Fabs and test laboratories keep 200 mm wafers in closed SMIF pods. Where there is no automatic loader, an operator opens the pod at a bench to reach the cassette. We need a semi-automatic pod opener. It unlocks the pod's bottom door by power at the press of a button; the operator then lifts the cover by hand and parks it beside the port.

Each opener is sold with one pod and cassette. The same pod is also sold alone in far larger numbers. It is carried by hand, by fork robots and by a hoist that grips a notched flange 138 mm square.

Wafers must be visible in the closed pod, sit firmly in transport and be touched only at their edges. Pod, cassette and cover must each fit one way round only. A pod that is taken off unlocked must lock itself. Static charge drains to the bench's earth. The room is ISO class 3, at 15 to 30 °C, and the opener is wiped with isopropanol. This is a premium product: cleanliness and reliability come before price.

| Item | Target or limit |
|---|---|
| Volume | 300 a year |
| Bench space, parked cover included | 850 x 400 mm |
| Port plane above bench | 100 mm at most |
| Mass with loaded pod | 11 kg at most |
| Supply | 24 V DC, 1 A |
| Unlocking | 2 s at most, 50 pods an hour |
| Guide faces (SEMI E19.4) | 141.71 and 146.48 mm from centre, ±0.13 |
| Registration pins | 6.35 mm, spaced 183.39 x 231.78, 16.26 above port plane |
| Latch pins | 3.175 mm on a 26.72 circle, 9.14 high; 86° locked, 16° unlocked, ±0.5°; 0.8 to 1.7 N m |
| Cassette | 25 wafers at 6.35 mm; seat 20.70 above port plane, ±0.25; finds its seat from 5 mm off |
| Wafer holder's clearance before the cover rises past | 4 mm |
| Cover lifted at 0.3 m/s | Door stays down |

## Design

**1. What the standard and the wafers load**

The latch pins may give 1.7 N m. Over their 26.72 mm circle that is 1.7 / 0.02672 = 64 N on each pin. If the force acts where the pin's ball tip begins, 8 mm above the disc, the bending stress is 64 x 8 / 3.14 = 163 MPa, which 420 stainless steel bears even when annealed, with a yield of about 345 MPa. The pins also rub in the pod's holes at every cycle, so I use hardened 420 steel, ground to size. The wafers weigh 25 x 53 g = 1.3 kg. I take 50 N for a loaded pod set down on the port.

**2. A drive that fits under a low port**

The port plane lies 88 mm above the bench. Under the deck hang the bearing housing (11 mm), spacers (25), motor plate (4.8) and a worm gearbox (29). They end 2.7 mm above the tray's floor.

- An in-line gearmotor loses. Even with the port at 100 mm, only about 44 mm would remain below the motor plate, and a 52 mm motor can alone is longer.
- An air actuator loses because the brief offers only 24 V.

The worm also holds its position without power or a brake. At 10 rpm the 70° stroke takes 70 / 60 = 1.2 s. The gearmotor can give 2 N m, so the board limits its current to 0.26 A nominal to stay below 1.7 N m. At the limit's upper tolerance, 0.29 A, it could still give up to 2 x 0.29 / 0.33 = 1.76 N m, so the limit must be set lower.

**3. Stopping at 86° and 16°**

A flag on the drive hub enters one of two fork sensors at each end of the stroke. Slots in the sensor brackets allow ±1.5 mm at a 22.5 mm radius, about ±3.8°, so each end is set against an angle gauge. Two stop pins stand 1.2° beyond the stroke in case a sensor fails. Spigots on the spacers line the motor plate up with the bearing housing.

**4. A light deck in a plastic frame**

The deck is 5 mm aluminium, 349.5 mm square before its holes: 1.65 kg. The same plate in steel would add 3.1 kg and bring the whole to about 12.6 kg, over the limit. It lies flush in a 20 mm acetal frame, which is milled in one piece with the button lobe. Four acetal corner guides lead the pod down. Its skirt has about 0.3 mm of play a side between them.

**5. Parking the cover**

One bent 7.9 mm stainless rod forms the rack. Its raised rails reach up inside the cover's skirt, and the skirt's end walls stand on the lower runs. A second tray would have to be wiped and would collect particles; a rod hardly does. One rack end sits in a bore and the other in a slot with 1.2 mm of float each way, which takes the scatter of bending.

**6. Locking in two stages**

Two plates in the door push forked tips through eight windows in the cover's skirt. Wedge-shaped tips could lock and clamp in one movement, but they would scrape along the sills under the full clamping load. Instead, the cam first drives the plates 6 mm outward. Its ramps then lift their tails by 4.7 mm. Each plate rocks as a lever of 81 to 20 mm, about 4 to 1, and presses its tips down on the sills. I estimate 45 N on the gasket, still to be tested.

Locked, the tips overlap the skirt by about 3.3 mm; open, they clear it by about 2.6 mm. Two springs pull the cam toward locked when the pod leaves the port. The cam's disc covers the door's pin slots, so a pod can't seat with the pins out of step.

**7. Letting air in under the cover**

A rising cover sucks at the door. The gap round the door is about 2.4 mm over 1,007 mm, or 24 cm². At 0.3 m/s the 0.070 m² opening draws 0.021 m³/s, and I estimate 70 Pa of suction. Over the first 2.5 mm of lift the door's rim leaves only about 0.6 to 1.1 mm inside the cover; the suction there has still to be worked out. The wafers alone weigh 13 N / 0.070 m² = 185 Pa. The gasket has a leaning lip, which parts early. Four filtered breathers let air in until it does.

**8. Holding wafers without rubbing them**

A spring fixed to the cover would drag past 25 wafer edges on every lift. I hang the retainer on two parallel 18 mm links. Its foot stays on the door while the cover begins to rise, so the links swing down 60° and carry it outward by 18 x (1 − cos 60°) = 9 mm. Only then does it rise. Its outer leaves start 2.1 mm inside the wafers' edge, which leaves about 6 mm of clearance.

**9. One way round, and earthed**

- The three registration pins form a triangle that a reversed pod doesn't match.
- Two lugs on the door stop a reversed cover.
- Two end stops tilt a reversed cassette, so that the cover won't go down.
- Slopes gather the cassette's H-bar from 6 mm off.
- Charge runs through the dissipative cassette and door to the pins' collars, the deck and a ground socket. Anodising insulates, so the deck must be left bare under the pins' collars and washers; wires bond it and the tray.

**10. Making it**

At 300 a year the opener gets no moulds. The pod sells in far larger numbers, so most of its parts are moulded.

- *Milled:* frame, guides and button box in acetal; deck and bearing housing in 6061; glide pad in UHMW-PE.
- *Turned:* registration pins, spindle, spacers, hub and ground socket in 303; latch pins in 420.
- *Laser cut:* tray in 5052, earth bar and sensor brackets in 304, all then bent; flag in 304; motor plate in 6061, with its locating bores reamed. The tray's corners stay open seams with bend reliefs.
- *Moulded:* cover, retainer plate and brace in clear polycarbonate, so that the wafers show; door, handles and flange in dissipative polycarbonate; cassette in dissipative polypropylene; latch plates, links, supports and retainer foot in acetal; cam in PEEK; gasket in FKM; filter rings and screw caps in TPE. They need draft, and the cover needs four slides for its skirt.
- *Others:* rack bent from 316 rod; cam springs wound from 304 wire; control board in FR4.
- *Bought:* gearmotor, 6001 bearing, sensors, buttons, pod switch, inlet, filters, feet, ground lead and fasteners.

**11. Assembly**

1. Fit earth bar, rack, ground socket and buttons to the frame.
2. Fit standoffs, dowels, guides, registration pins and pod switch to the deck.
3. Press the latch pins into the spindle; fit it and its bearing in the housing; set the housing's spigot in the deck's bore and screw housing and motor unit up under the deck.
4. Fit the board, lower the deck into the frame and connect the wires.
5. Close the button box and tray.
6. Lay cam, latch plates and springs in the door base; fit filters and rings in the top; screw the halves together; add gasket and glide pad.
7. Snap the retainer together, screw it into the cover, then add flange, handles and caps.
8. Seat the door on the port and unlock it, add loaded cassette and cover, then cycle the latch.

**12. Check against the brief**

- *Volume:* met, as no opener part needs a mould. Price: not costed.
- *Bench space:* met, 747 x 360 mm without the ground lead, which runs on over the bench.
- *Port plane:* met, 88 mm.
- *Mass:* met by estimate, 9.5 kg.
- *Supply:* met, 10 W or 0.42 A.
- *Unlocking:* met, 1.2 s. At 50 pods an hour the motor runs about 3% of the time.
- *Guide faces:* met as drawn; tolerance to be measured.
- *Registration pins:* met as drawn. The guides centre the pod first, so pins 11 mm high would also seat it, but they would miss the standard by 16.26 − 11 = 5.26 mm. At full height, 13.1 mm of full diameter enters the door, whose sockets are 16.6 mm deep.
- *Latch pins:* sizes met as drawn; angles and torque to be tested, the torque with the lower current limit.
- *Cassette:* slots, 20.70 mm seat and 6 mm gathering met as drawn; the moulded height tolerance is to be tested.
- *Wafer clearance:* met, about 6 mm.
- *Cover lift:* to be tested with wafers, when the door should stay down. Missed without them: I expect a hop of up to 0.4 mm with an empty cassette and 1 to 3 mm with a bare door. A snatched cover could raise a bare door about 6 mm, where the latch pins engage only 6.3. Magnets in the deck, pulling on steel plates in the door, must hold it down; their force has to be worked out from the measured suction, and the latch must bear it when a locked pod is lifted off.
- *One way round, visible wafers:* met.
- *Wafer contact:* only near the edges, as drawn; the hold in transport is to be tested.
- *Self-locking:* missed as drawn. The springs are too weak near locked to climb the ramps to full clamp: they give about 0.1 N m at the crest, where 45 N on the gasket takes about 0.2 with friction. Stronger ones are needed, worked out against gasket, loaded door and friction. Their posts must move as well, since the cam must still turn with 0.8 N m, the least that a port may give: hung as now, springs of twice the force would take all of that at the unlocked end, where these take about 0.4.
- *Earthing:* to be tested for wafers, cassette and door. Guide pads and pin collars share one height, so contact at every collar isn't certain; the deck needs a sprung earth contact. Missed for the cover and retainer, whose plain plastics insulate: they need dissipative grades or coatings, clear where the wafers must show.
- *ISO class 3, hoist and fork handling:* to be tested; the hoist's flange is 138 mm square as drawn.
- *Temperature and wiping:* met by the choice of materials; the opener's acetal, stainless steel and aluminium suit both. From 20 down to 15 °C the frame closes on the deck by under 0.1 mm a side, and the gap is 0.25 mm.

The model below doesn't have the lower current limit, the magnets, the sprung earth contact, the dissipative cover and retainer, and the stronger springs with their new posts yet. Opener and pod must be tried with them before release.

design.py (build123d, millimetres) builds the pieces and their assembly, and ends with product, the parts list, where each made piece names the folder of its shop programs. Its other words: bodies: what moves as one, the first standing still; joins: how the copies of a body hold; joints: a tree, each at 0 in the pose drawn; after: joints that move first; holds_by: the pair that keeps a setting, or hand, or load; lifts_off: kept on by its weight, or free to be pulled out; stops: copies that meet at the end of a range; loops: pins that close a linkage; followers: pushed along until they touch; springs: their two ends; order: each copy with the way it comes from, and how far; show: about six seconds of the product at work; comes_out: pulls right out; prop: only held or worked on; pushed: stays until it is moved on; bends: pressed aside as the other moves; carries: the load of its use; yearly: how many are made in a year; spec: the ratings, loads, sizes and flows of such a product; turn: leaves its place by turning; aside: pushed off its place meanwhile; drives: what moves each axis; tools: tool points with their payload; harnesses: wires and cables with their ends, holds and runs, cut to length. Part 1 of 4:

FILE: design.py
"""Semi-automatic opener for 200 mm SMIF pods, with a loaded pod seated and locked."""
from math import acos, asin, atan2, cos, degrees, dist, hypot, radians, sin, sqrt, tan

from build123d import *


def polar(radius, angle):
    return radius * cos(radians(angle)), radius * sin(radians(angle))


def slope(angle):
    return tan(radians(angle))


def corners(x, y):
    return [(x, y), (-x, y), (-x, -y), (x, -y)]


def core(size):
    """The tapping drill of a metric coarse thread."""
    return size - PITCH[size]


def mirrored(half):
    """A closed outline from its half on the side of +u."""
    return [*half, *[(-u, v) for u, v in reversed(half) if u]]


ON = (Align.CENTER, Align.CENTER, Align.MIN)
UNDER = (Align.CENTER, Align.CENTER, Align.MAX)
SIDES = (1, -1)
M3_CLEAR, M4_CLEAR, M4_COUNTERBORE, M4_COUNTERSINK = 3.4, 4.5, 8, 9
M4_WASHER_T, SPRING_WASHER_T, DOWEL_PRESS, PANEL_PLAY = 0.8, 0.5, 0.02, 0.2
PITCH, DRILL_POINT, CORE_SPARE = {3: 0.5, 4: 0.7, 5: 0.8}, 118, 2.5
CHAMFER, EDGE_BREAK, LEAD_IN = 1, 0.5, 0.3
DRAFT, LEAST_DRAFT = 1, 0.5
SHUT_OFF = 3  # degrees to the pull, where a mould's halves shut on each other

# Frame and deck
FRAME_W, FRAME_R, FRAME_T = 360, 30, 20
DECK_TOP, DECK_RIM, DECK_GAP = 84, 5, 0.25
DECK_T = 5
FRAME_Z, DECK_Z = DECK_TOP - FRAME_T, DECK_TOP - DECK_T
OPENING_W, OPENING_R = 264, 8
LOBE_L, LOBE_TIP, LOBE_ANGLE, LOBE_R, LOBE_ROOT_R = 48, 39, 30, 15, 8
DECK_SCREWS = corners(80, 140) + corners(140, 60)
BUTTONS = [(-202, 25), (-202, -25)]
BUTTON_D, BUTTON_BEZEL_D, BUTTON_BEZEL_H, BUTTON_RING_D, BUTTON_CAP_D = 22, 25, 1.8, 18.5, 14.5
BUTTON_L, BUTTON_STROKE, BUTTON_PANEL, BUTTON_POCKET_D = 34, 1.5, 6, 38
BOX_INSET, BOX_H = 5, 48
BOX_BACK, BOX_HALF, BOX_POCKET_D, BOX_FLOOR, BOX_THROAT, BOX_GRIP = -156, 60, 32, 3, 70, 18
BOX_SCREWS, BOX_THREAD, BOX_BACK_R = [(-181, 48), (-181, -48)], 13.5, 2

# The port, to SEMI E19.4
PORT_Z = DECK_TOP + 4
GUIDE_X, GUIDE_Y, GUIDE_INNER_R = 141.71, 146.48, 22
GUIDE_W, GUIDE_WALL, GUIDE_H, GUIDE_R, GUIDE_PAD_R, GUIDE_END_R = 55, 20, 27, 12, 8, 4
GUIDE_SCREW_SUNK = 4.2
GUIDE_SCREWS = corners(GUIDE_X, GUIDE_Y)
GUIDE_SCREW_ROOM, GUIDE_DOWEL_HOLE = 5, 9
GUIDE_DOWELS, GUIDE_DOWEL_D, GUIDE_DOWEL_L = [(10, -24), (-24, 10)], 4, 12
DOWELS = [at for u, v in GUIDE_DOWELS for at in corners(GUIDE_X + u, GUIDE_Y + v)]
REG_D, REG_SPAN_X, REG_SPAN_Y, REG_FRONT = 6.35, 183.39, 231.78, 116.59
REG_H = PORT_Z - DECK_TOP + 16.26  # from the deck
REG_COLLAR_D, REG_COLLAR_H = 10, PORT_Z - DECK_TOP
REG_KEY, REG_KEY_L, REG_KEY_ROOM = 2.5, 3, 1
REG_SEAT_D, REG_SHANK_D, REG_SHANK_L, REG_TAIL, REG_RELIEF_D, REG_RELIEF_W = 6, 5.97, 3.5, 13, 3.8, 2
REG_PINS = [(0, -REG_FRONT), *[(side * REG_SPAN_X / 2, REG_SPAN_Y - REG_FRONT) for side in SIDES]]
LATCH_PIN_D, LATCH_PIN_CIRCLE, LATCH_PIN_H, LATCH_HOLE_D = 3.175, 26.72, 9.14, 3.4
LOCKED, UNLOCKED = 86, 16
STROKE = LOCKED - UNLOCKED
POD_SWITCH, POD_SWITCH_D, POD_SWITCH_BEZEL_D, POD_SWITCH_BEZEL_H = (13, -44), 12, 14, 2.5
POD_SWITCH_L, PLUNGER_D, PLUNGER_RISE, PLUNGER_SPARE = 24, 8, 3.5, 0.5

# Latch drive
DISC_D, DISC_BORE, MOUNT_SQUARE = 37, 38, 45
DISC_TOP = PORT_Z - 0.5
MOUNT_SCREWS = corners(MOUNT_SQUARE / 2, MOUNT_SQUARE / 2)
DISC_T, LATCH_PIN_SEAT_D, LATCH_PIN_HEAD_D, LATCH_PIN_HEAD_H, LATCH_PIN_SINK_D = 6.5, 3.15, 4.5, 1, 5
LATCH_PIN_NECK_D, LATCH_PIN_NECK_W = 2.9, 0.9
LATCH_PIN_FOOT = DISC_TOP - DISC_T - PORT_Z
SHAFT_D, SHAFT_SHOULDER_D, SHAFT_L, SHAFT_FLAT, SHAFT_FLAT_L = 12, 16, 24.5, 1, 13
BEARING_D, BEARING_W, BEARING_SPLIT_D = 28, 8, 17.1  # 6001
JOURNAL_D, SHAFT_END_D, BEARING_SEAT_D = SHAFT_D + 0.01, SHAFT_D - 0.03, BEARING_D - 0.01  # m5, f7 and M7
SHAFT_CLIP_GROOVE, SHAFT_CLIP_T, BORE_CLIP_GROOVE, BORE_CLIP_T, CLIP_PLAY = 11.5, 1, 29.4, 1.2, 0.1  # DIN 471 and DIN 472
HOUSING_W, HOUSING_R, HOUSING_T, SPIGOT_D, SPIGOT_H, HOUSING_LIP_D = 58, 6, 11, DISC_BORE - 0.05, 1.5, 24
SPACER_FLATS, SPACER_L, SPACER_THREAD = 7.938, 25, 12.5
SPACER_SEAT_D, SPACER_SPIGOT_D, SPACER_SPIGOT_L = 6, 5.98, 2
MOTOR_PLATE_W, MOTOR_PLATE_FRONT, MOTOR_PLATE_BACK, MOTOR_PLATE_T = 104, -31, 38, 4.76
HOUSING_Z = DECK_Z - HOUSING_T
MOTOR_PLATE_TOP = HOUSING_Z - SPACER_L
MOTOR_Z = MOTOR_PLATE_TOP - MOTOR_PLATE_T
GEARBOX_W, GEARBOX_L, GEARBOX_H, GEARBOX_FRONT, CAN_D, CAN_L, CAN_X = 40, 58, 29, -18, 28, 52, 5
MOTOR_SHAFT_D, MOTOR_SHAFT_PLAY, MOTOR_SHAFT_L, MOTOR_FLAT_L, MOTOR_BOSS_D = 8, 0.04, 15, 12, 14
MOTOR_SCREWS = [(x, y + 10) for x, y in corners(14, 20)]
HUB_D, HUB_L, HUB_FLANGE_D, HUB_FLANGE_T, HUB_STEP, HUB_SCREW_LOW = 22, 23.5, 35, 7, 10, 5
HUB_Z, HUB_SCREW_HIGH = MOTOR_PLATE_TOP + 1, HUB_L - HUB_FLANGE_T / 2
FLAG_T, FLAG_R, VANE_ANGLE, VANE_LEAD, FINGER_W = 2.66, 26.5, 15, 1, 8
FLAG_SCREWS = [polar(14.2, angle) for angle in (60, 180, 300)]
FLAG_Z = HUB_Z + HUB_L - HUB_FLANGE_T - FLAG_T
STOP_D, STOP_L, STOP_CIRCLE_R, STOP_MIDDLE, OVERRUN = 5, 20, 22, 270, 1.2
STOP_SPREAD = STROKE / 2 + OVERRUN + degrees(asin((FINGER_W + STOP_D) / 2 / STOP_CIRCLE_R))
STOP_PINS = [polar(STOP_CIRCLE_R, STOP_MIDDLE + side * STOP_SPREAD) for side in SIDES]
BEAM_R, SENSOR_T, SENSOR_EAR_T, SENSOR_HOLE_X, SENSOR_HOLE_PITCH, SENSOR_BACK = 22.5, 7, 3.5, 13.8, 19, 19.7
BEAM_Z = FLAG_Z + FLAG_T / 2
SENSOR_ANGLES = (180, 0)  # locked, unlocked
BRACKET_W, BRACKET_H, BRACKET_FOOT = 15, 31, 20
BRACKET_X = BEAM_R + SENSOR_HOLE_X + 3
BRACKET_SCREWS = [(BRACKET_X + side * 3.6, -16.5) for side in SIDES]
BRACKET_THREADS = [(side * x, side * y) for side in SIDES for x, y in BRACKET_SCREWS]
SENSOR_HOLES = [(BEAM_R + SENSOR_HOLE_X, -SENSOR_T / 2, BEAM_Z - MOTOR_PLATE_TOP + side * SENSOR_HOLE_PITCH / 2) for side in SIDES]

# Tray, feet, board and inlet
SHEET_T, BEND_R, SEAM, RELIEF = 1.52, 1.6, 0.3, 1
FOOT_D, FOOT_H, FOOT_WEB = 30, 5, 2
FEET = corners(131, 131)
TRAY_FLOOR_W, TRAY_LEAN, TRAY_FLANGE_W = 318, 6, 354
TRAY_H = FRAME_Z - FOOT_H
TRAY_CORNER_R, TRAY_EDGE_BREAK = 2, 0.2
TRAY_FOLD, TRAY_NOTCH_HALF, TRAY_NOTCH_Z = 90 - TRAY_LEAN, BOX_HALF + 0.5, TRAY_H - BOX_H - 0.5
TRAY_SCREWS = corners(172, 95) + corners(95, 172)
BOARD_W, BOARD_L, BOARD_T, BOARD_R, BOARD_AT, STANDOFF_L = 80, 100, 1.6, 2, (-89, 55), 8
BOARD_HOLES = corners(BOARD_W / 2 - 5, BOARD_L / 2 - 5)
STANDOFFS = [(BOARD_AT[0] + x, BOARD_AT[1] + y) for x, y in BOARD_HOLES]
STANDOFF_D, STANDOFF_HEAD_H, STANDOFF_THREAD, CLINCH_D, CLINCH_H, INLET_D = 4.2, 2, 6, 5.4, 2, 8
BOARD_Z = DECK_Z - STANDOFF_L
TRAY_EARTH = (100, 135)
INLET_X, INLET_H = -85, 30
INLET_PLACE = Location((INLET_X, TRAY_FLOOR_W / 2 + INLET_H * slope(TRAY_LEAN), INLET_H), (-90 - TRAY_LEAN, 0, 0))
TIE_MOUNTS, TIE_MOUNT_H = [(x, y, DECK_Z) for x, y in ((45, -70), (-45, -62), (-112, -25), (-30, 118))], 4.5

# Shell rack and ground point
OVERALL_L, ROD_BEND_R = 747, 14
ROD_D = 7.938
RACK_Z, RACK_Y, RAIL_Z, RAIL_Y, RAIL_FROM, RAIL_TO, RACK_JOG, RACK_FOOT_Y = 73.5, 115.5, 89, 125.5, 230, 454, 21, 63
RACK_END, RACK_END_Y, RACK_END_Z = OVERALL_L - LOBE_L - FRAME_W / 2 - ROD_D / 2, 113, 71
RACK_BORE_D, RACK_START, RACK_THREAD = 8, OPENING_W / 2, 12
RACK_BORES = (RACK_Y, -RACK_Y, 0)
RACK_FLOAT = 1.2  # the front bore locates the rack; slots let its rear end lie so far to either side
EARTH_BAR_L, EARTH_BAR_H, EARTH_BAR_FOOT, EARTH_BAR_SCREWS = 246, 14.5, 16, [(142, side * 106) for side in SIDES]
SOCKET_HEAD_D, SOCKET_HEAD_H, BANANA_D, BANANA_L = 11, 4, 4, 18
SOCKET_D, SOCKET_L, SOCKET_DEPTH, SOCKET_FLATS = RACK_BORE_D - 0.1, FRAME_W / 2 - RACK_START, BANANA_L + 2, 9
LEAD_D, COIL_D, COIL_PITCH, COIL_TURNS, COIL_AT, PLUG_L = 1.7, 12, 2.4, 60, (360, 36), 24
PLUG_D, PLUG_GRIP_L, PLUG_TAPER, PLUG_SPRING = 9, 14, 13, 0.08
LEAD_DROP, LEAD_ON_BENCH = [(222, 0, 70), (232, 2, 57), (240, 5, 35), (249, 9, 15), (261, 15, 4)], [(280, 24), (305, 30), (335, 34)]
LEAD_TAIL, LEAD_END = [(372, 183), (379, 195), (376, 214), (362, 231), (340, 239)], (310, 240)

# Pod: heights count from the port plane, and its outlines are steps out from the door's
WALL, ROOT_R, RIB_ROOT_R, EDGE_R = 2.5, 1, 0.7, 1
SOFT_GRIP = 0.3  # a side
DOOR_W, DOOR_L, DOOR_R = 262, 271.6, 35  # within the port door of SEMI E19.4
SKIRT_IN = 2.3
SKIRT_OUT, RIM_OUT, RIM_R, DOME_OUT = 5.2, 10.4, 23, -2.5
SKIRT_H, SHOULDER_Z, ROOF_Z, ROOF_R = 23, 138, 244, 6
LEDGE_Z = SKIRT_H - WALL
NOTCH_X, NOTCH_Y, NOTCH_R, SHOULDER_R = 103, 107.5, 10, 3.5
COVE_R, COVE_RUN_OUT = WALL / 2, 45
RECESS_X, RECESS_Y, RECESS_FLANK = 115, 52, 10
LATCH_X, WINDOW_W, WINDOW_PITCH, SILL_Z, WINDOW_H = 64, 10, 15, 5.9, 8.5
DOOR_LUG_W, DOOR_LUG_OUT, DOOR_LUG_H, DOOR_LUG_FLAT, DOOR_LUG_PLAY = 8, 4.8, 4, 0.6, 1.3
DOOR_LUGS = [Location((side * (DOOR_W / 2 - DOOR_R), DOOR_L / 2 - DOOR_R, 0), 90 - side * 45) * Pos(DOOR_R, 0) for side in SIDES]
SKIRT_RIBS, BAY_DEPTH = (-106, -LATCH_X, 0, LATCH_X, 106), 20
GUSSET_X, GUSSET_W, GUSSET_H, GUSSET_FOOT, GUSSET_HEAD = 60.5, 4, 16, 6, 2.5
RIB_T = 1.6
LEGS, LEG_D, LEG_Z = corners(50, 44), 12, 252
HANGER_X, HANGER_Y, HANGER_Z, HANGER_TOP = 72, 113, 235.5, 248
TAG_BOSS_Y, TAG_BOSS_D, SPRUE_D, ROOF_RIB_Z, ROOF_GRID_Z = -70, 11, 4.5, 251, 250.5
HOLD_DOWN, HOLD_DOWN_W, HOLD_DOWN_GAP = (97, -22), 8, 1
KEY_Y, KEY_L = HANGER_Y + 8, 13
POST_X, POST_Y, POST_D, POST_FINS = 113, 117, 9, 14
BIG_PILOT, BIG_CLEAR, SMALL_PILOT, SMALL_CLEAR, PILOT_L = 3, 3.9, 2.55, 3.3, 8  # for thread-forming screws 3.5 and 3 in polycarbonate
POD_SCREW, DOOR_SCREW, FORMING_PITCH = (3.5, 10), (3, 10), {3: 1.34, 3.5: 1.57}
CAP_D, CAP_H = 13, 1.6
CAP_BORE, CAP_PLUG_L, LEG_BORE = 10.8, 2.4, 8.6

# Robot flange and handles
FLANGE_W, FLANGE_CORNER, FLANGE_Z, FLANGE_H, FLANGE_FLOOR = 138, 12, 18, 6, 3
FLANGE_NOTCH, FLANGE_R, FLANGE_EDGE_R = 7, 1.5, 0.8
FLANGE_NOTCHES = {0: (-30, 0), 90: (0, 48), 180: (0,), 270: (-28, 0, 48)}
FLANGE_RING_D, FLANGE_CONE_D, FLANGE_LEG_D, FLANGE_LEG_DRAFT = 54, 50, 13, 1.5
FLANGE_CONE_H = 11
FLANGE_GROOVES, FLANGE_GROOVE_FROM, FLANGE_GROOVE_R = {0: 33.5, 180: -33.5, 270: 0}, 51, 3
FLANGE_RIDGE_R = 5
FLANGE_WEB, FLANGE_WEB_T = [(45, FLANGE_Z), (45, 3), (32.5, 9.5)], 2
HANDLE_Z, HANDLE_H, HANDLE_X, HANDLE_T, HANDLE_EYE_R = 151, 28, 130, 3.4, 9
HANDLE_SLANT, HANDLE_KNEE_R = 38, 6
HANDLE_CORE, HANDLE_CORE_R = [(127.5, 104), (127.5, 112.5), (120.5, 118), (118, 110.5)], 1.5
LOOP_X, LOOP_Y, LOOP_SLANT, LOOP_R, LOOP_TAPER, LOOP_T, LOOP_CORE_R = 144, 36, 35, 10, 6, 2.8, 1
SHELF_X, SHELF_Y, SHELF_T, SHELF_CORNER, SHELF_NOTCH, SHELF_R = 152, 68, 3.5, 8, 7, 2
GRIP_GROOVES, GRIP_PITCH, GRIP_D, GRIP_DEPTH = 4, 6, 5, 1.1

# Wafer retainer
PIVOT_Y, PIVOT_ZS, LINK_L = -125, (164.5, 69), 18
LINK_D, LINK_HALF, LINK_PIN_D, LINK_PIN_L, LINK_ARM_X, LINK_ARM_T, LINK_TIP_X = 6, 59.7, 3.4, 5, 44.2, 2.5, 53
LINK_ARM_W, LINK_TAB_L, LINK_WEB_W, LINK_WEB_TIP, LINK_LUG_L, LINK_LUG_W = 5, 6, 24, 4, 12, 5
PIVOT_PLAY, BARB = 0.3, 0.35
LINK_GROOVE_W, LINK_GROOVE_DEPTH = 2.2, 3.8
SUPPORT_X, SUPPORT_Y, SUPPORT_T, SUPPORT_R = 60, -126, 2.5, 1.5
SUPPORT_W, SUPPORT_DEPTH, SUPPORT_PAD, SUPPORT_PAD_R, SUPPORT_NECK, EYE_D, EYE_L = 21.5, 19, 3, 8, 1.5, 6.2, 7.5
STOP_PEG_L, STOP_LUG_L, STOP_LUG_H, BARB_L, BARB_W, BARB_LEAD = 4, 10, 2, 1.1, 2, 28
HEEL_L, HEEL_H = 4.8, 4
SUPPORT_FOOT_W, SUPPORT_FOOT_DEPTH, SUPPORT_KNEE, FORK_Y, FORK_L, FORK_H = 10, 7, (SUPPORT_Y + 9, HANGER_Z - 30), SUPPORT_Y + 4, 4, 3
BRACE_Z, BRACE_H, BRACE_HALF, BRACE_T, PEG_D, PEG_X, PEG_PITCH = 87, 24, 68, 2, 3, SUPPORT_X + SUPPORT_T, 11
BRACE_EAR_W, BRACE_EAR_H, BRACE_R, BRACE_SLIT, BRACE_STRIP = 11, 2.5, 2, 1, 1.1
PLATE_HALF, PLATE_Z, PLATE_H, PLATE_FRONT, PLATE_BACK, PLATE_VEE, PLATE_T = 47, 28, 178, -112, -98, -105, 2
PLATE_R, PLATE_ROOT_R, PLATE_RIM, PLATE_RIB_T, PLATE_RIB_H, SPINE_PITCH, SPINE_HALF = 4, 0.5, 3.2, 1.5, 5, 4, 3.6
PLATE_SLANT = degrees(atan2(PLATE_BACK - PLATE_VEE, PLATE_HALF))
OUTER_LEAF_X, INNER_LEAF_X, LEAF_T = 24, 12.5, 1.1
LEAF_L = 168  # the mould shuts through a slit at each end
LEAF_PRESS, LEAF_GAP = 2.1, 0.5  # the free outer leaves reach past the wafers' edge, of which play takes 1.1; the inner ones stand off it
LEAF_BEAD, LEAF_CROWN = 1.6, 1.2  # the outer leaves are wider in the middle, where the frame gives
KEYHOLE_THROAT, KEYHOLE_MOUTH = 2.7, 4.8
JAW_PITCH, JAW_SLIT, JAW_L = 4.5, 1.4, 9.8
SWING, LINK_SPARE = 60, 4
SHOE_Y, SHOE_W, SHOE_L, SHOE_CATCH_X, SHOE_CATCH_Y, SHOE_CATCH_D = -108.5, 25, 10, 9.5, -107.8, 2
SHOE_R, SHOE_JAW, TONGUE_W, TONGUE_T, TONGUE_GAP = 1.5, PLATE_T + 0.1, 3, 0.9, 0.2
KEEL_W, KEEL_TIP_W, KEEL_T, KEEL_R, CATCH_LEAD = 15, 9, 3, 1.2, 20
CATCH_RAMP = 30
TONGUE_TIP = SHOE_CATCH_Y - SHOE_Y + 1.2
PAD_Y, PAD_W, PAD_L, PAD_T, PAD_R, PAD_TOP = -108, 12, 28, 1.2, 2, 19
PAD_PLAY, PAD_PEG_Y, PAD_PEG_D, PAD_PEG_L, PAD_PEG_PRESS = 0.1, -104, 5, 3, 0.1

# Pod door
DOOR_SPLIT, DOOR_TOP, DOOR_LIP_TOP, DOOR_RIM_TOP = 16, 18.5, 19.2, 23
DOOR_RIM_PLAY, DOOR_RIM_LEAD = 0.4, 10
GROOVE_OUT, GROOVE_IN, GROOVE_Z, GROOVE_R, GASKET_H = -1.2, -4.6, 17.5, 0.4, 4.4
GASKET_FOOT, GASKET_LIP_T, GASKET_LEAN, GASKET_CREST_R = 1, 1, 49, 0.48
DOOR_SPIGOT_H, DOOR_SPIGOT_PLAY, DOOR_TOP_BOSS_D, GATE_PLAY, TAB_INSET, TAB_PLAY = 2, 0.3, 7.5, 0.8, 0.9, 0.5
REG_SOCKET_W, REG_SOCKET_FLOAT, REG_SOCKET_WALL, REG_SOCKET_DEPTH, REG_SOCKET_LEAD = 6.7, 1.2, 1.8, 16.6, 0.5  # for the tallest pins of SEMI E19.4
LATCH_Z, LATCH_T, LATCH_TIP, PRONG_W, PRONG_L, PRONG_ROOT_R = 7, 3, 141.7, 7, 5, 1.5
GATE_W = WINDOW_PITCH + PRONG_W + 2 * GATE_PLAY
LATCH_TRAVEL, LATCH_SPARE, LATCH_PLAY = 6, 0.4, 0.3
YOKE, YOKE_Y, YOKE_R = [(-20, 29), (-20, 9.5), (-3, 18.3), (20, 18.3), (20, 29)], 33.5, 4
LATCH_GUIDES, LATCH_NECK_Y, LATCH_HIP, LATCH_KNEE_Y, LATCH_CROOK = (50, 88), 43, (15, 48), 128, (35, 104)
DOOR_BOSS_D, DOOR_BOSS_Z, DOOR_WELL_D = 10, 6.2, 6.4
TIP_LEAD_L, TIP_LEAD_H, LATCH_TAIL, LATCH_R = 1.6, 1.4, 4, 6
LATCH_RIBS, LATCH_RIB_T, LATCH_RIB_OVER, LATCH_RIB_UNDER = [((12, 50), (71, 129)), ((11, 62), (57.5, 129))], 2.4, 5, 3.4
ROCK, ROCKER_X, ROCKER_Y, ROCKER_L, ROCKER_PLAY = 3.3, 57, 119, 13, 0.2  # locked, a latch plate is tipped so many degrees about its rockers
ROCKER_D = DOOR_SPLIT - WALL - ROCKER_PLAY
ROCKER_Z = DOOR_SPLIT - ROCKER_D / 2
ROCKED = Location((0, ROCKER_Y, ROCKER_Z), (-ROCK, 0, 0)) * Pos(0, -ROCKER_Y, LATCH_Z - ROCKER_Z)
CAM_D, CAM_T, CAM_Z, CAM_PIVOT_D, CAM_PIVOT_CORE = 81, 3, WALL + LATCH_PLAY, 8, 4
CAM_TOP = CAM_Z + CAM_T
CAM_OVERRUN, CAM_HOLD, CAM_RAMP, CAM_DWELL = 2, 6, 28, 35  # degrees from locked: the cam holds, lets the tails down its ramps, and after its dwell draws the plates in
CAM_PIN_R, CAM_PIN_D, CAM_PIN_L, CAM_PIN_PRESS, CAM_PIN_BOSS_D = 23.5, 4, 12, 0.05, 9
CAM_PINS = [polar(CAM_PIN_R, turn + CAM_DWELL) for turn in (90, 270)]
TRACK_W, TRACK_BEND_R, TRACK_BEND, TRACK_RUN = CAM_PIN_D + 0.4, 5, 9, 14
RAMP_R, RAMP_W, RAMP_BACK, RUNNER_D, RUNNER_L = 38, 4, 6, 8, 5
RUNNER_AT = (0, RAMP_R, CAM_TOP - LATCH_Z)
RAMP_TOP = (ROCKED * Pos(RUNNER_AT)).position.Z
CAM_HUB_D, CAM_SOCKET_D, CAM_SOCKET_LEAD, PIN_SLOT_W, POST_GAP = 13, 7.8, 0.8, 5.2, 0.5
SPRING_D, SPRING_WIRE, SPRING_POST_D, SPRING_ANCHOR = 6, 0.6, 3, (75, 62)
SPRING_Z = CAM_TOP + LATCH_PLAY + SPRING_D / 2
SPRING_HOOK, SPRING_COILS, SPRING_FREE = polar(36, 22), 80, 58
SPRING_ANCHORS = corners(*SPRING_ANCHOR)[::2]
SPRING_L = dist(SPRING_HOOK, SPRING_ANCHOR) + SPRING_POST_D
SPRING_ANGLE = degrees(atan2(SPRING_ANCHOR[1] - SPRING_HOOK[1], SPRING_ANCHOR[0] - SPRING_HOOK[0]))
DOOR_RIB_X, CROSS_RIBS, END_RIB_X, END_RIB_Y = 81, (32, 96), 32, 106
TOP_RIBS, TOP_RIB_TO, TOP_RIB_H = [(19, 41), (41, 70)], 82, 3  # they begin beside the latch plates
SEAT_Y, SEAT_L, CRADLE_XS, CHEEK_YS, SEAT_PLAY = 25, 160, (22, 40), (-30, 25, 60), 0.15
LOCATOR_T, LOCATOR_H, LOCATOR_L, LOCATOR_SOLE, CHEEK_H, GATHER = 2, 7, 11, 10, 1.5, 6  # heights over the rails
END_STOP_Y, END_STOP_W, END_STOP_H = -78, 16, 12
BREATHERS = [(side * 104, y) for side in SIDES for y in (0, -64)]
BREATHER_L, FILTER_D, FILTER_T, FILTER_SEAT_D, FILTER_OPEN_D, VENT_D, VENT_R = 3, 37, 0.4, 37.2, 33, 7, 10
VENTS, PLENUM_H, PLENUM_POST_D = 6, 0.8, 4
FILTER_RING_D, FILTER_RING_H = FILTER_SEAT_D + 2 * SOFT_GRIP, 3  # drawn free
GUIDE_BOSSES = [(0, side * y) for side in SIDES for y in LATCH_GUIDES]
DOOR_SCREWS, DOOR_SCREW_Z = GUIDE_BOSSES + corners(41, 124) + corners(73, 109) + corners(113, 118) + corners(120, 23), 3.4

# Cassette and wafers: 25 wafer slots for 200 mm, heights from the H-bar end face
CASSETTE_Z = 20.7  # SEMI E19.4
WAFER_D, WAFER_T, WAFER_NOTCH, SLOTS, SLOT_PITCH, FIRST_SLOT, CASSETTE_H = 200, 0.725, 1, 25, 6.35, 25.4, 203.2
SLOT_R, SLOT_BOTTOM, TOOTH_H, TOOTH_TIP, TOOTH_RECEDE = 101.3, 1.7, 9, 0.9, 2.5
CASSETTE_T, CASSETTE_FRONT, CASSETTE_BACK, CASSETTE_LEG_X, CASSETTE_FLANGE_X, CASSETTE_FLANGE_BEVEL = 3, -99, 116, 57, 116.5, 20
SLOT_Y = sqrt((WAFER_D / 2) ** 2 - CASSETTE_LEG_X ** 2) - sqrt(SLOT_R ** 2 - CASSETTE_LEG_X ** 2)  # the slots' centre: a wafer that is seated against both legs lies on the axis
LAND_X, LAND_FRONT, LAND_BACK, LAND_FRONT_W, LAND_BACK_W, LAND_RAMP, LAND_H = 98, -16, 28, 0.3, 1.2, 18, 1.4
END_WALL_Z, CROSSBAR_W, SKID_W, SKID_FRONT, BRIDGE = 8, 6.35, 2, -55, (-12, 30)
SKID_X, CASSETTE_PARTING = CASSETTE_LEG_X + 1.2, CASSETTE_FRONT + CASSETTE_T
WASH_SLOT_X, WASH_SLOT_Y, WASH_SLOT_W, WASH_SLOT_L, WASH_SLOT_H = 77, 40, 26, 48, 2.6
TRANSFER_PINS, TRANSFER_PIN_D, TRANSFER_PIN_L, TRANSFER_PIN_DRAFT = [(106.5, 10), (104.5, CASSETTE_H - 10)], 3.5, 1.8, 5
TRANSFER_HOLE_D, TRANSFER_HOLE_L = 4, 2
DISH_X, DISH_Z, DISH_FRONT, DISH_BACK, DISH_R = 64, 196.5, -84, 90, 30
DISH_FALL = 1.15  # degrees of draft
HORN_X, EAVE_X, EAVE_Z, PICKUP_X, PICKUP_T, PICKUP_BACK = 92, 97, 188.5, 105, 4, 0
CASSETTE_GRIP_Y, CASSETTE_GRIP_Z, CASSETTE_GRIP_TOP, CASSETTE_GRIP_FOOT, CASSETTE_GRIP_R = -37, 219.5, 37.5, 49.5, 4
CASSETTE_GRIP_W, CASSETTE_GRIP_FOOT_W, CASSETTE_GRIP_WEB = 20, 40, 2.5
CASSETTE_GRIP_FACE = [(CASSETTE_GRIP_FOOT_W / 2, DISH_Z - CASSETTE_T), (CASSETTE_GRIP_W / 2, CASSETTE_GRIP_Z + EDGE_BREAK)]
TOOTH_SWEEP, TOOTH_BURIED = 60, 1
TOOTH_FLANK = (SLOT_PITCH - SLOT_BOTTOM - TOOTH_TIP) / 2 / TOOTH_H
WAFER_Z = PORT_Z + CASSETTE_Z + FIRST_SLOT - SLOT_BOTTOM / 2

LUG_W, LUG_T, LUG_L, LUG_HOLE = 2.8, 0.5, 5, 1.3  # solder lugs
MOTOR_LUG_PITCH, BUTTON_LUG_PITCH, SWITCH_LUG_PITCH, INLET_LUG_PITCH = 16, 3.5, 4, 3.5
GEARBOX_R, GEARBOX_LID, GEARBOX_SCREW_D, CAN_CAP_L, CAN_BOSS_D, CAN_BOSS_L, MOTOR_BOSS_H, MOTOR_THREAD = 4, 4, 4.5, 6, 10, 3, 2, 8
SENSOR_H, SENSOR_NOSE, SENSOR_SLOT_W, SENSOR_SLOT_L, SENSOR_EAR_D, M3_CLOSE = 13, 2.5, 5, 9, 6.4, 3.2
BUTTON_LENS_SUNK, BUTTON_BEZEL_SLOPE = 1, 55
BUTTON_THREAD, BUTTON_BLOCK_D, BUTTON_CAP_L = 18, 19, 8
POD_SWITCH_THREAD, POD_SWITCH_BLOCK_D, PLUNGER_L = 16, 10, 12
INLET_HEAD_D, INLET_HEAD_H, INLET_THREAD, INLET_BORE, INLET_PIN_D, INLET_DEPTH = 10, 2, 8, 5.6, 2, 7
BEARING_SHIELD_D, BEARING_SHIELD_SUNK = 24, 0.4
FOOT_R, FOOT_RECESS_D = 2, 10
TIE_MOUNT_W, TIE_MOUNT_T, TIE_BRIDGE, TIE_SLOT_W, TIE_SLOT_H = 19, 1.5, (8, 6), 4, 1.8


def level(z):
    return Plane.XY.offset(z)


def hanging(z):
    """The plane at that height, facing down; its y runs the other way."""
    return Plane((0, 0, z), x_dir=(1, 0, 0), z_dir=(0, 0, -1))


def across(y):
    """The x-z plane at y; it faces the front."""
    return Plane.XZ.offset(-y)


def tilted(y, z, angle):
    """A plane through that y and z, which rises toward the back."""
    return Plane((0, y, z), x_dir=(1, 0, 0), z_dir=(0, *polar(1, 90 + angle)))


def outline(points, mode=Mode.ADD):
    """A polygon that faces up, whichever way round its points run."""
    area = sum(a[0] * b[1] - a[1] * b[0] for a, b in zip(points, [*points[1:], points[0]]))
    return Polygon(*(points if area > 0 else points[::-1]), align=None, mode=mode)


def strip(start, end, width):
    """A straight strip with round ends."""
    return SlotCenterPoint((Vector(start) + Vector(end)) / 2, end, width)


def near(vertices, points):
    return [v for v in vertices if any(dist((v.X, v.Y), p) < 0.01 for p in points)]


def peg(d, z0, z1, draft=LEAST_DRAFT, mode=Mode.ADD):
    """A moulded boss or core pin: d across at z0, narrowing toward z1."""
    radii = [d / 2, d / 2 - abs(z1 - z0) * slope(draft)]
    with Locations((0, 0, min(z0, z1))):
        Cone(*(radii if z1 > z0 else radii[::-1]), abs(z1 - z0), align=ON, mode=mode)


def rod(d, z0, z1, mode=Mode.ADD):
    with Locations((0, 0, min(z0, z1))):
        Cylinder(d / 2, abs(z1 - z0), align=ON, mode=mode)


def bore(d, z0, z1):
    rod(d, z0, z1, Mode.SUBTRACT)


def drilled(d, z0, z1):
    """A blind hole from z0, at its full size as far as z1, with the drill's point beyond."""
    bore(d, z0, z1)
    with Locations(Location((0, 0, z1), (0 if z1 > z0 else 180, 0, 0))):
        Cone(d / 2, 0, d / 2 * slope(90 - DRILL_POINT / 2), align=ON, mode=Mode.SUBTRACT)


def tapped(size, z, length):
    """A blind thread that runs up from z."""
    bore(size, z, z + length)
    drilled(core(size), z, z + length + CORE_SPARE)


def upright(part):
    return [face for face in part.faces() if abs(face.normal_at().Z) < 1e-6]


def floors_at(part, z):
    return part.faces().filter_by(Plane.XY).filter_by_position(Axis.Z, z - 0.01, z + 0.01)


def floor_at(part, z):
    """The largest level face at that height."""
    return floors_at(part, z).sort_by(SortBy.AREA)[-1]


def roots(*faces):
    """The edges along which ribs and bosses stand on those faces."""
    return [edge for face in faces for wire in face.inner_wires() for edge in wire.edges()]


def rims(part, radius, *heights):
    """The round edges of that radius at those heights."""
    return [e for e in part.edges().filter_by(GeomType.CIRCLE) if abs(e.radius - radius) < 0.01 and any(abs(e.arc_center.Z - z) < 0.01 for z in heights)]


# ---------------------------------------------------------------- Opener: frame, deck and covers

def lobe_half(x, inset=0):
    """Half the width of the button lobe at x."""
    return LOBE_TIP + (x + FRAME_W / 2 + LOBE_L) * slope(LOBE_ANGLE) - inset / cos(radians(LOBE_ANGLE))


def rack_slot(height):
    """The slot for the rack's rear end, in the wall of the frame's opening."""
    with BuildSketch(Plane.YZ.offset(RACK_START)) as slot:
        with Locations((RACK_Y, RACK_Z - FRAME_Z)):
            SlotCenterToCenter(2 * RACK_FLOAT, height)
    return slot.sketch


def make_frame():
    edge, tip = -FRAME_W / 2, -FRAME_W / 2 - LOBE_L
    heels = [(edge, side * lobe_half(edge)) for side in SIDES]
    tips = [(tip, -side * LOBE_TIP) for side in SIDES]
    with BuildPart() as frame:
        with BuildSketch() as plan:
            RectangleRounded(FRAME_W, FRAME_W, FRAME_R)
            outline(heels + tips)
            fillet(near(plan.vertices(), tips), LOBE_R)
            fillet(near(plan.vertices(), heels), LOBE_ROOT_R)
        extrude(amount=FRAME_T)
        chamfer(frame.edges().filter_by(Plane.XY), CHAMFER)
        with BuildSketch(level(FRAME_T)):
            RectangleRounded(FRAME_W - 2 * DECK_RIM, FRAME_W - 2 * DECK_RIM, FRAME_R - DECK_RIM)
        extrude(amount=-DECK_T, mode=Mode.SUBTRACT)
        with BuildSketch():
            RectangleRounded(OPENING_W, OPENING_W, OPENING_R)
        extrude(amount=FRAME_T, mode=Mode.SUBTRACT)
        chamfer(roots(floor_at(frame, 0)), CHAMFER)  # clears the earth bar's bend
        with BuildSketch():  # room for the buttons' nuts
            with Locations((BUTTONS[0][0], 0)):
                SlotCenterToCenter(dist(*BUTTONS), BUTTON_POCKET_D, rotation=90)
        extrude(amount=FRAME_T - BUTTON_PANEL, mode=Mode.SUBTRACT)
        with Locations(*BUTTONS):
            bore(BUTTON_D + PANEL_PLAY, 0, FRAME_T)
        with Locations(*DECK_SCREWS, *TRAY_SCREWS, *EARTH_BAR_SCREWS):  # M4
            bore(4, 0, FRAME_T)
        with Locations(*BOX_SCREWS):  # M4
            tapped(4, 0, BOX_THREAD)
        with Locations(*GUIDE_SCREWS):  # clears the tips of the guides' screws
            bore(GUIDE_SCREW_ROOM, 0, FRAME_T)
        with Locations(*[Location((0, y, RACK_Z - FRAME_Z), (0, 90, 0)) for y in RACK_BORES]):
            bore(RACK_BORE_D, RACK_START, FRAME_W / 2)
        extrude(rack_slot(RACK_BORE_D), FRAME_W / 2 - RACK_START, mode=Mode.SUBTRACT)
    return frame.part


def make_deck():
    inset = DECK_RIM + DECK_GAP
    with BuildPart() as deck:
        with BuildSketch():
            RectangleRounded(FRAME_W - 2 * inset, FRAME_W - 2 * inset, FRAME_R - inset)
        extrude(amount=DECK_T)
        chamfer(deck.edges().group_by(Axis.Z)[-1], EDGE_BREAK)
        bore(DISC_BORE, 0, DECK_T)
        with Locations(*[(x, y, DECK_T) for x, y in DECK_SCREWS + MOUNT_SCREWS]):
            CounterSinkHole(M4_CLEAR / 2, M4_COUNTERSINK / 2, counter_sink_angle=90)
        for places, d in ((GUIDE_SCREWS, 4), (DOWELS, GUIDE_DOWEL_D - DOWEL_PRESS), (REG_PINS, REG_SEAT_D), ([POD_SWITCH], POD_SWITCH_D + PANEL_PLAY)):
            with Locations(*places):
                bore(d, 0, DECK_T)
        with Locations(*STANDOFFS):  # blind seats for the board's clinch standoffs
            bore(CLINCH_D, 0, STANDOFF_HEAD_H)
    return deck.part


def make_corner_guide():
    """Drawn for the rear right. Its origin lies where the two guide faces of SEMI E19.4 would meet; the pod rests on its pad."""
    reach, pad = GUIDE_WALL - GUIDE_W, PORT_Z - DECK_TOP
    with BuildPart() as guide:
        with BuildSketch() as plan:
            with Locations((GUIDE_WALL, GUIDE_WALL)):
                Rectangle(GUIDE_W, GUIDE_W, align=Align.MAX)
            fillet(near(plan.vertices(), [(GUIDE_WALL, GUIDE_WALL)]), GUIDE_R)
            fillet(near(plan.vertices(), [(reach, reach)]), GUIDE_PAD_R)
        extrude(amount=GUIDE_H)
        with BuildSketch(level(pad)) as nest:
            Rectangle(GUIDE_W, GUIDE_W, align=Align.MAX)
            fillet(near(nest.vertices(), [(0, 0)]), GUIDE_INNER_R)
        extrude(amount=GUIDE_H, mode=Mode.SUBTRACT)
        chamfer(guide.edges().group_by(Axis.Z)[-1].sort_by(Axis.X)[1:].sort_by(Axis.Y)[1:], CHAMFER)
        with BuildSketch(Plane.XZ, Plane.YZ):  # both arms have rounded ends
            with Locations((reach, GUIDE_H)):
                Rectangle(2 * GUIDE_END_R, 2 * GUIDE_END_R)
            with Locations((reach + GUIDE_END_R, GUIDE_H - GUIDE_END_R)):
                Circle(GUIDE_END_R, mode=Mode.SUBTRACT)
        extrude(amount=GUIDE_W, both=True, mode=Mode.SUBTRACT)
        with Locations((0, 0, GUIDE_H)):
            CounterBoreHole(M4_CLEAR / 2, M4_COUNTERBORE / 2, GUIDE_SCREW_SUNK)
        with Locations(*GUIDE_DOWELS):
            drilled(GUIDE_DOWEL_D, 0, GUIDE_DOWEL_HOLE)
    return guide.part


def make_registration_pin():
    """The pod's door bears on its collar, and is grounded through it."""
    with BuildPart() as pin:
        rod(REG_COLLAR_D, 0, REG_COLLAR_H)
        chamfer(rims(pin, REG_COLLAR_D / 2, REG_COLLAR_H), LEAD_IN)
        rod(REG_D, 0, REG_H - REG_D / 2)
        with Locations((0, 0, REG_H - REG_D / 2)):
            Sphere(REG_D / 2, arc_size1=0, align=ON)
        rod(REG_SHANK_D, 0, -REG_SHANK_L)
        rod(REG_RELIEF_D, 0, -REG_TAIL)
        rod(5, -REG_SHANK_L - REG_RELIEF_W, -REG_TAIL)
        chamfer(rims(pin, 2.5, -REG_TAIL), EDGE_BREAK)
        chamfer(rims(pin, REG_SHANK_D / 2, -REG_SHANK_L), LEAD_IN)
        drilled(REG_KEY, -REG_TAIL, REG_KEY_L + REG_KEY_ROOM - REG_TAIL)
        extrude(hexagon(REG_KEY, -REG_TAIL), REG_KEY_L, mode=Mode.SUBTRACT)  # a key holds it while its nut is tightened
    return pin.part


def box_pocket():
    with BuildSketch(level(BOX_FLOOR)) as pocket:  # open toward the tray for the buttons' wires
        with Locations((BUTTONS[0][0], 0)):
            SlotCenterToCenter(dist(*BUTTONS), BOX_POCKET_D, rotation=90)
            Rectangle(BOX_HALF, BOX_THROAT, align=(Align.MIN, Align.CENTER))
    return pocket.sketch


def make_button_box():
    tip = -FRAME_W / 2 - LOBE_L + BOX_INSET
    knee = tip + (BOX_HALF - lobe_half(tip, BOX_INSET)) / slope(LOBE_ANGLE)
    tips = [(tip, side * lobe_half(tip, BOX_INSET)) for side in SIDES]
    knees = [(knee, side * BOX_HALF) for side in SIDES]
    with BuildPart() as box:
        with BuildSketch() as plan:
            outline([(BOX_BACK, BOX_HALF), knees[0], *tips, knees[1], (BOX_BACK, -BOX_HALF)])
            fillet(near(plan.vertices(), tips + knees), LOBE_R - BOX_INSET)
            fillet(plan.vertices().group_by(Axis.X)[-1], BOX_BACK_R)
        extrude(amount=BOX_H)
        extrude(box_pocket(), BOX_H, mode=Mode.SUBTRACT)
        with Locations(*BOX_SCREWS):
            bore(M4_CLEAR, 0, BOX_H)
            bore(M4_COUNTERBORE, 0, BOX_H - BOX_GRIP)
    return box.part


def tray_section():
    """Through one wall: the middles of its lower and upper bend, and where its outer and its inner face begin and end."""
    outer_r, out = BEND_R + SHEET_T, Vector(*polar(1, -TRAY_LEAN))
    low = Vector(TRAY_FLOOR_W / 2 - outer_r * slope(TRAY_FOLD / 2), outer_r)
    high = Vector(TRAY_FLOOR_W / 2 + (TRAY_H - SHEET_T) * slope(TRAY_LEAN) + BEND_R * slope(TRAY_FOLD / 2), TRAY_H - outer_r)
    return low, high, (low + out * outer_r, high - out * BEND_R), (low + out * BEND_R, high - out * outer_r)

def tray_wall(turn):
    """One end of a wall, as (along it, up it): each of its two bends has a relief. Front and back lap over the other two walls."""
    low, _, outside, inside = tray_section()
    height, root, flange = (outside[1] - outside[0]).length, low.X - RELIEF, inside[1].X - 2 * RELIEF
    foot = outside[0].X if turn % 180 else inside[0].X - SEAM
    seam = [(foot + up * sin(radians(TRAY_LEAN)), up) for up in (RELIEF, height - RELIEF)]
    return [(root, 0), (root, RELIEF), *seam, (flange, height - RELIEF), (flange, height)]


def make_tray():
    """One blank: four walls folded up, each with a flange folded outward; the corners are open seams."""
    low, high, outside, _ = tray_section()
    outer_r = BEND_R + SHEET_T
    with BuildPart() as tray:
        Box(2 * low.X, 2 * low.X, SHEET_T, align=ON)
        with Locations(*corners(low.X, low.X)):
            bore(2 * RELIEF, 0, SHEET_T)
        for turn in (0, 90, 180, 270):
            wall = tray_wall(turn)
            with BuildSketch(Rot(0, 0, turn) * Plane((outside[0].X, 0, outside[0].Y), x_dir=(0, 1, 0), z_dir=(1, 0, -slope(TRAY_LEAN))).location):
                outline(mirrored(wall))
            extrude(amount=-SHEET_T)
            for middle, start, (half, _) in ((low, -90, wall[0]), (high, 90, wall[-1])):
                with BuildSketch(Plane.XZ.rotated((0, 0, turn))):
                    with Locations(middle):
                        Circle(outer_r)
                        Circle(BEND_R, mode=Mode.SUBTRACT)
                        outline([(0, 0), polar(2 * outer_r, start), polar(2 * outer_r, start + TRAY_FOLD)], Mode.INTERSECT)
                    if middle is high:
                        with Locations((high.X, TRAY_H)):
                            Rectangle(TRAY_FLANGE_W / 2 - high.X, SHEET_T, align=(Align.MIN, Align.MAX))
                extrude(amount=half, both=True)
        fillet([e for e in tray.edges().filter_by(Axis.Z) if max(abs(e.center().X), abs(e.center().Y)) > TRAY_FLANGE_W / 2 - RELIEF], TRAY_CORNER_R)
        with Locations((-TRAY_FLANGE_W / 2, 0, TRAY_NOTCH_Z)):  # notch for the button box
            Box(LOBE_L, 2 * TRAY_NOTCH_HALF, TRAY_H, align=ON, mode=Mode.SUBTRACT)
        brim = [e for e in tray.edges().filter_by(Plane.XY) if max(abs(e.center().X), abs(e.center().Y)) > high.X + RELIEF]
        seams = [e for x, y in corners(outside[1].X, outside[1].X) for e in tray.edges().sort_by_distance((x, y, TRAY_H / 2))[:3]]
        chamfer(brim + seams, TRAY_EDGE_BREAK)  # hands meet the flanges and the three outer edges of each seam when the unit is carried
        with Locations(*TRAY_SCREWS):
            bore(M4_CLEAR, TRAY_H - SHEET_T, TRAY_H)
        with Locations(*FEET, TRAY_EARTH):
            bore(CLINCH_D, 0, SHEET_T)
        with Locations(INLET_PLACE):
            bore(INLET_D + PANEL_PLAY, 1, -SHEET_T - 1)
    return tray.part


def rack_corners():
    """The corners of the rod's centre line, from one end to the other; x counts from its ends."""
    side = [(RACK_START, RACK_Y, RACK_Z), (RAIL_FROM - RACK_JOG, RACK_Y, RACK_Z), (RAIL_FROM, RAIL_Y, RAIL_Z), (RAIL_TO, RAIL_Y, RAIL_Z),
            (RAIL_TO + RACK_JOG, RACK_END_Y, RACK_END_Z), (RACK_END, RACK_END_Y, RACK_END_Z), (RACK_END, RACK_FOOT_Y, ROD_D / 2)]
    return [(x - RACK_START, way * y, z) for way in SIDES for x, y, z in side[::way]]


def make_rack():
    points = rack_corners()
    with BuildPart() as rack:
        with BuildLine() as path:
            FilletPolyline(*points, radius=ROD_BEND_R)
        with BuildSketch(Plane(points[0], z_dir=(1, 0, 0))):
            Circle(ROD_D / 2)
        sweep(path=path.wire())
        chamfer([e for e in rack.edges() if e.bounding_box().max.X < 0.01], EDGE_BREAK)
        with Locations(*[Location(end, (0, 90, 0)) for end in (points[0], points[-1])]):  # M4
            tapped(4, 0, RACK_THREAD)
    return rack.part


def make_ground_socket():
    """Takes a 4 mm banana plug; M4 in its inner end."""
    with BuildPart() as jack:
        rod(SOCKET_HEAD_D, 0, SOCKET_HEAD_H)
        rod(SOCKET_D, 0, -SOCKET_L)
        chamfer(jack.edges().group_by(Axis.Z)[0] + jack.edges().group_by(Axis.Z)[-1], EDGE_BREAK)
        drilled(BANANA_D, SOCKET_HEAD_H, SOCKET_HEAD_H - SOCKET_DEPTH)
        tapped(4, -SOCKET_L, RACK_THREAD)
        chamfer(rims(jack, BANANA_D / 2, SOCKET_HEAD_H), EDGE_BREAK)
        with PolarLocations(SOCKET_FLATS / 2, 2):  # spanner flats
            Box(SOCKET_HEAD_D, SOCKET_HEAD_D, SOCKET_HEAD_H, align=(Align.MIN, Align.CENTER, Align.MIN), mode=Mode.SUBTRACT)
    return jack.part


def make_earth_bar():
    """An angle round the lower edge of the frame's opening, on the frame's origin. The rack's ends and the ground socket are screwed to it, steel on steel."""
    with BuildPart() as bar:
        with BuildSketch(Plane.XZ) as section:
            heel, crook, toe = (RACK_START - SHEET_T, -SHEET_T), (RACK_START, 0), RACK_START + EARTH_BAR_FOOT
            outline([heel, (heel[0], EARTH_BAR_H), (RACK_START, EARTH_BAR_H), crook, (toe, 0), (toe, -SHEET_T)])
            fillet(near(section.vertices(), [crook]), BEND_R)
            fillet(near(section.vertices(), [heel]), BEND_R + SHEET_T)
        extrude(amount=EARTH_BAR_L / 2, both=True)
        with Locations(*EARTH_BAR_SCREWS):
            bore(M4_CLEAR, 0, -SHEET_T)
        with Locations(*[Location((RACK_START, y, RACK_Z - FRAME_Z), (0, 90, 0)) for y in RACK_BORES]):
            bore(M4_CLEAR, 0, -SHEET_T)
        extrude(rack_slot(M4_CLEAR), -SHEET_T, mode=Mode.SUBTRACT)
    return bar.part


# ---------------------------------------------------------------- Opener: latch drive

def make_latch_spindle():
    """Disc and shaft in one; its shoulder stands on the bearing at z = 0, and its pins lie along x."""
    top = DISC_TOP - DECK_Z
    with BuildPart() as spindle:
        rod(DISC_D, top - DISC_T, top)
        rod(SHAFT_SHOULDER_D, 0, top - DISC_T)
        rod(JOURNAL_D, -BEARING_W, 0)
        rod(SHAFT_CLIP_GROOVE, -SHAFT_L, 0)
        rod(SHAFT_END_D, -SHAFT_L, -BEARING_W - SHAFT_CLIP_T - CLIP_PLAY)
        chamfer(spindle.edges().group_by(Axis.Z)[0] + spindle.edges().group_by(Axis.Z)[-1], EDGE_BREAK)
        with Locations((SHAFT_D / 2, 0, -SHAFT_L)):
            Box(2 * SHAFT_FLAT, SHAFT_D, SHAFT_FLAT_L, align=ON, mode=Mode.SUBTRACT)
        with PolarLocations(LATCH_PIN_CIRCLE / 2, 2):
            bore(LATCH_PIN_SEAT_D, top - DISC_T, top)
            bore(LATCH_PIN_SINK_D, top - DISC_T, top - DISC_T + LATCH_PIN_HEAD_H)
    return spindle.part


def make_latch_pin():
    """SEMI E19.4 latch pin; z = 0 is the port plane."""
    shoulder = LATCH_PIN_FOOT + LATCH_PIN_HEAD_H
    with BuildPart() as pin:
        rod(LATCH_PIN_HEAD_D, LATCH_PIN_FOOT, shoulder)
        rod(LATCH_PIN_NECK_D, shoulder, 0)  # the grinding wheel runs out here
        rod(LATCH_PIN_D, shoulder + LATCH_PIN_NECK_W, LATCH_PIN_H - LATCH_PIN_D / 2)
        with Locations((0, 0, LATCH_PIN_H - LATCH_PIN_D / 2)):
            Sphere(LATCH_PIN_D / 2, arc_size1=0, align=ON)
    return pin.part


def make_bearing_housing():
    seat = HOUSING_T - BEARING_W
    with BuildPart() as housing:
        with BuildSketch():
            RectangleRounded(HOUSING_W, HOUSING_W, HOUSING_R)
        extrude(amount=HOUSING_T)
        rod(SPIGOT_D, HOUSING_T, HOUSING_T + SPIGOT_H)
        chamfer(housing.edges().group_by(Axis.Z)[-1], LEAD_IN)
        bore(HOUSING_LIP_D, 0, HOUSING_T + SPIGOT_H)
        bore(BEARING_SEAT_D, 0, HOUSING_T)
        chamfer(rims(housing, BEARING_SEAT_D / 2, 0), LEAD_IN)
        bore(BORE_CLIP_GROOVE, seat - BORE_CLIP_T - CLIP_PLAY, seat)
        with Locations(*MOUNT_SCREWS):  # reamed for the spacers' spigots
            bore(SPACER_SEAT_D, 0, HOUSING_T)
        with Locations(*STOP_PINS):
            bore(STOP_D - DOWEL_PRESS, 0, HOUSING_T)
    return housing.part


def make_spacer():
    """Its two spigots dowel the motor plate to the bearing housing."""
    low, high = -SPACER_SPIGOT_L, SPACER_L + SPACER_SPIGOT_L
    with BuildPart() as spacer:
        extrude(hexagon(SPACER_FLATS, 0), SPACER_L)
        rod(SPACER_SPIGOT_D, low, high)
        chamfer(rims(spacer, SPACER_SPIGOT_D / 2, low, high), LEAD_IN)
        bore(core(4), low, high)
        bore(4, low, low + SPACER_THREAD)
        bore(4, high - SPACER_THREAD, high)
    return spacer.part


def make_motor_plate():
    with BuildPart() as plate:
        with BuildSketch():
            with Locations((0, MOTOR_PLATE_FRONT)):
                RectangleRounded(MOTOR_PLATE_W, MOTOR_PLATE_BACK - MOTOR_PLATE_FRONT, HOUSING_R, align=(Align.CENTER, Align.MIN))
            Circle(MOTOR_BOSS_D / 2, mode=Mode.SUBTRACT)  # reamed: it centres the gearmotor's boss under the spindle
        extrude(amount=MOTOR_PLATE_T)
        with Locations(*MOTOR_SCREWS):
            bore(M4_CLEAR, 0, MOTOR_PLATE_T)
        with Locations(*[Location((x, y, 0), (180, 0, 0)) for x, y in MOUNT_SCREWS]):  # reamed for the spacers' spigots
            CounterSinkHole(SPACER_SEAT_D / 2, M4_COUNTERSINK / 2, counter_sink_angle=90)
        with Locations(*BRACKET_THREADS):  # M3
            bore(3, 0, MOTOR_PLATE_T)
    return plate.part
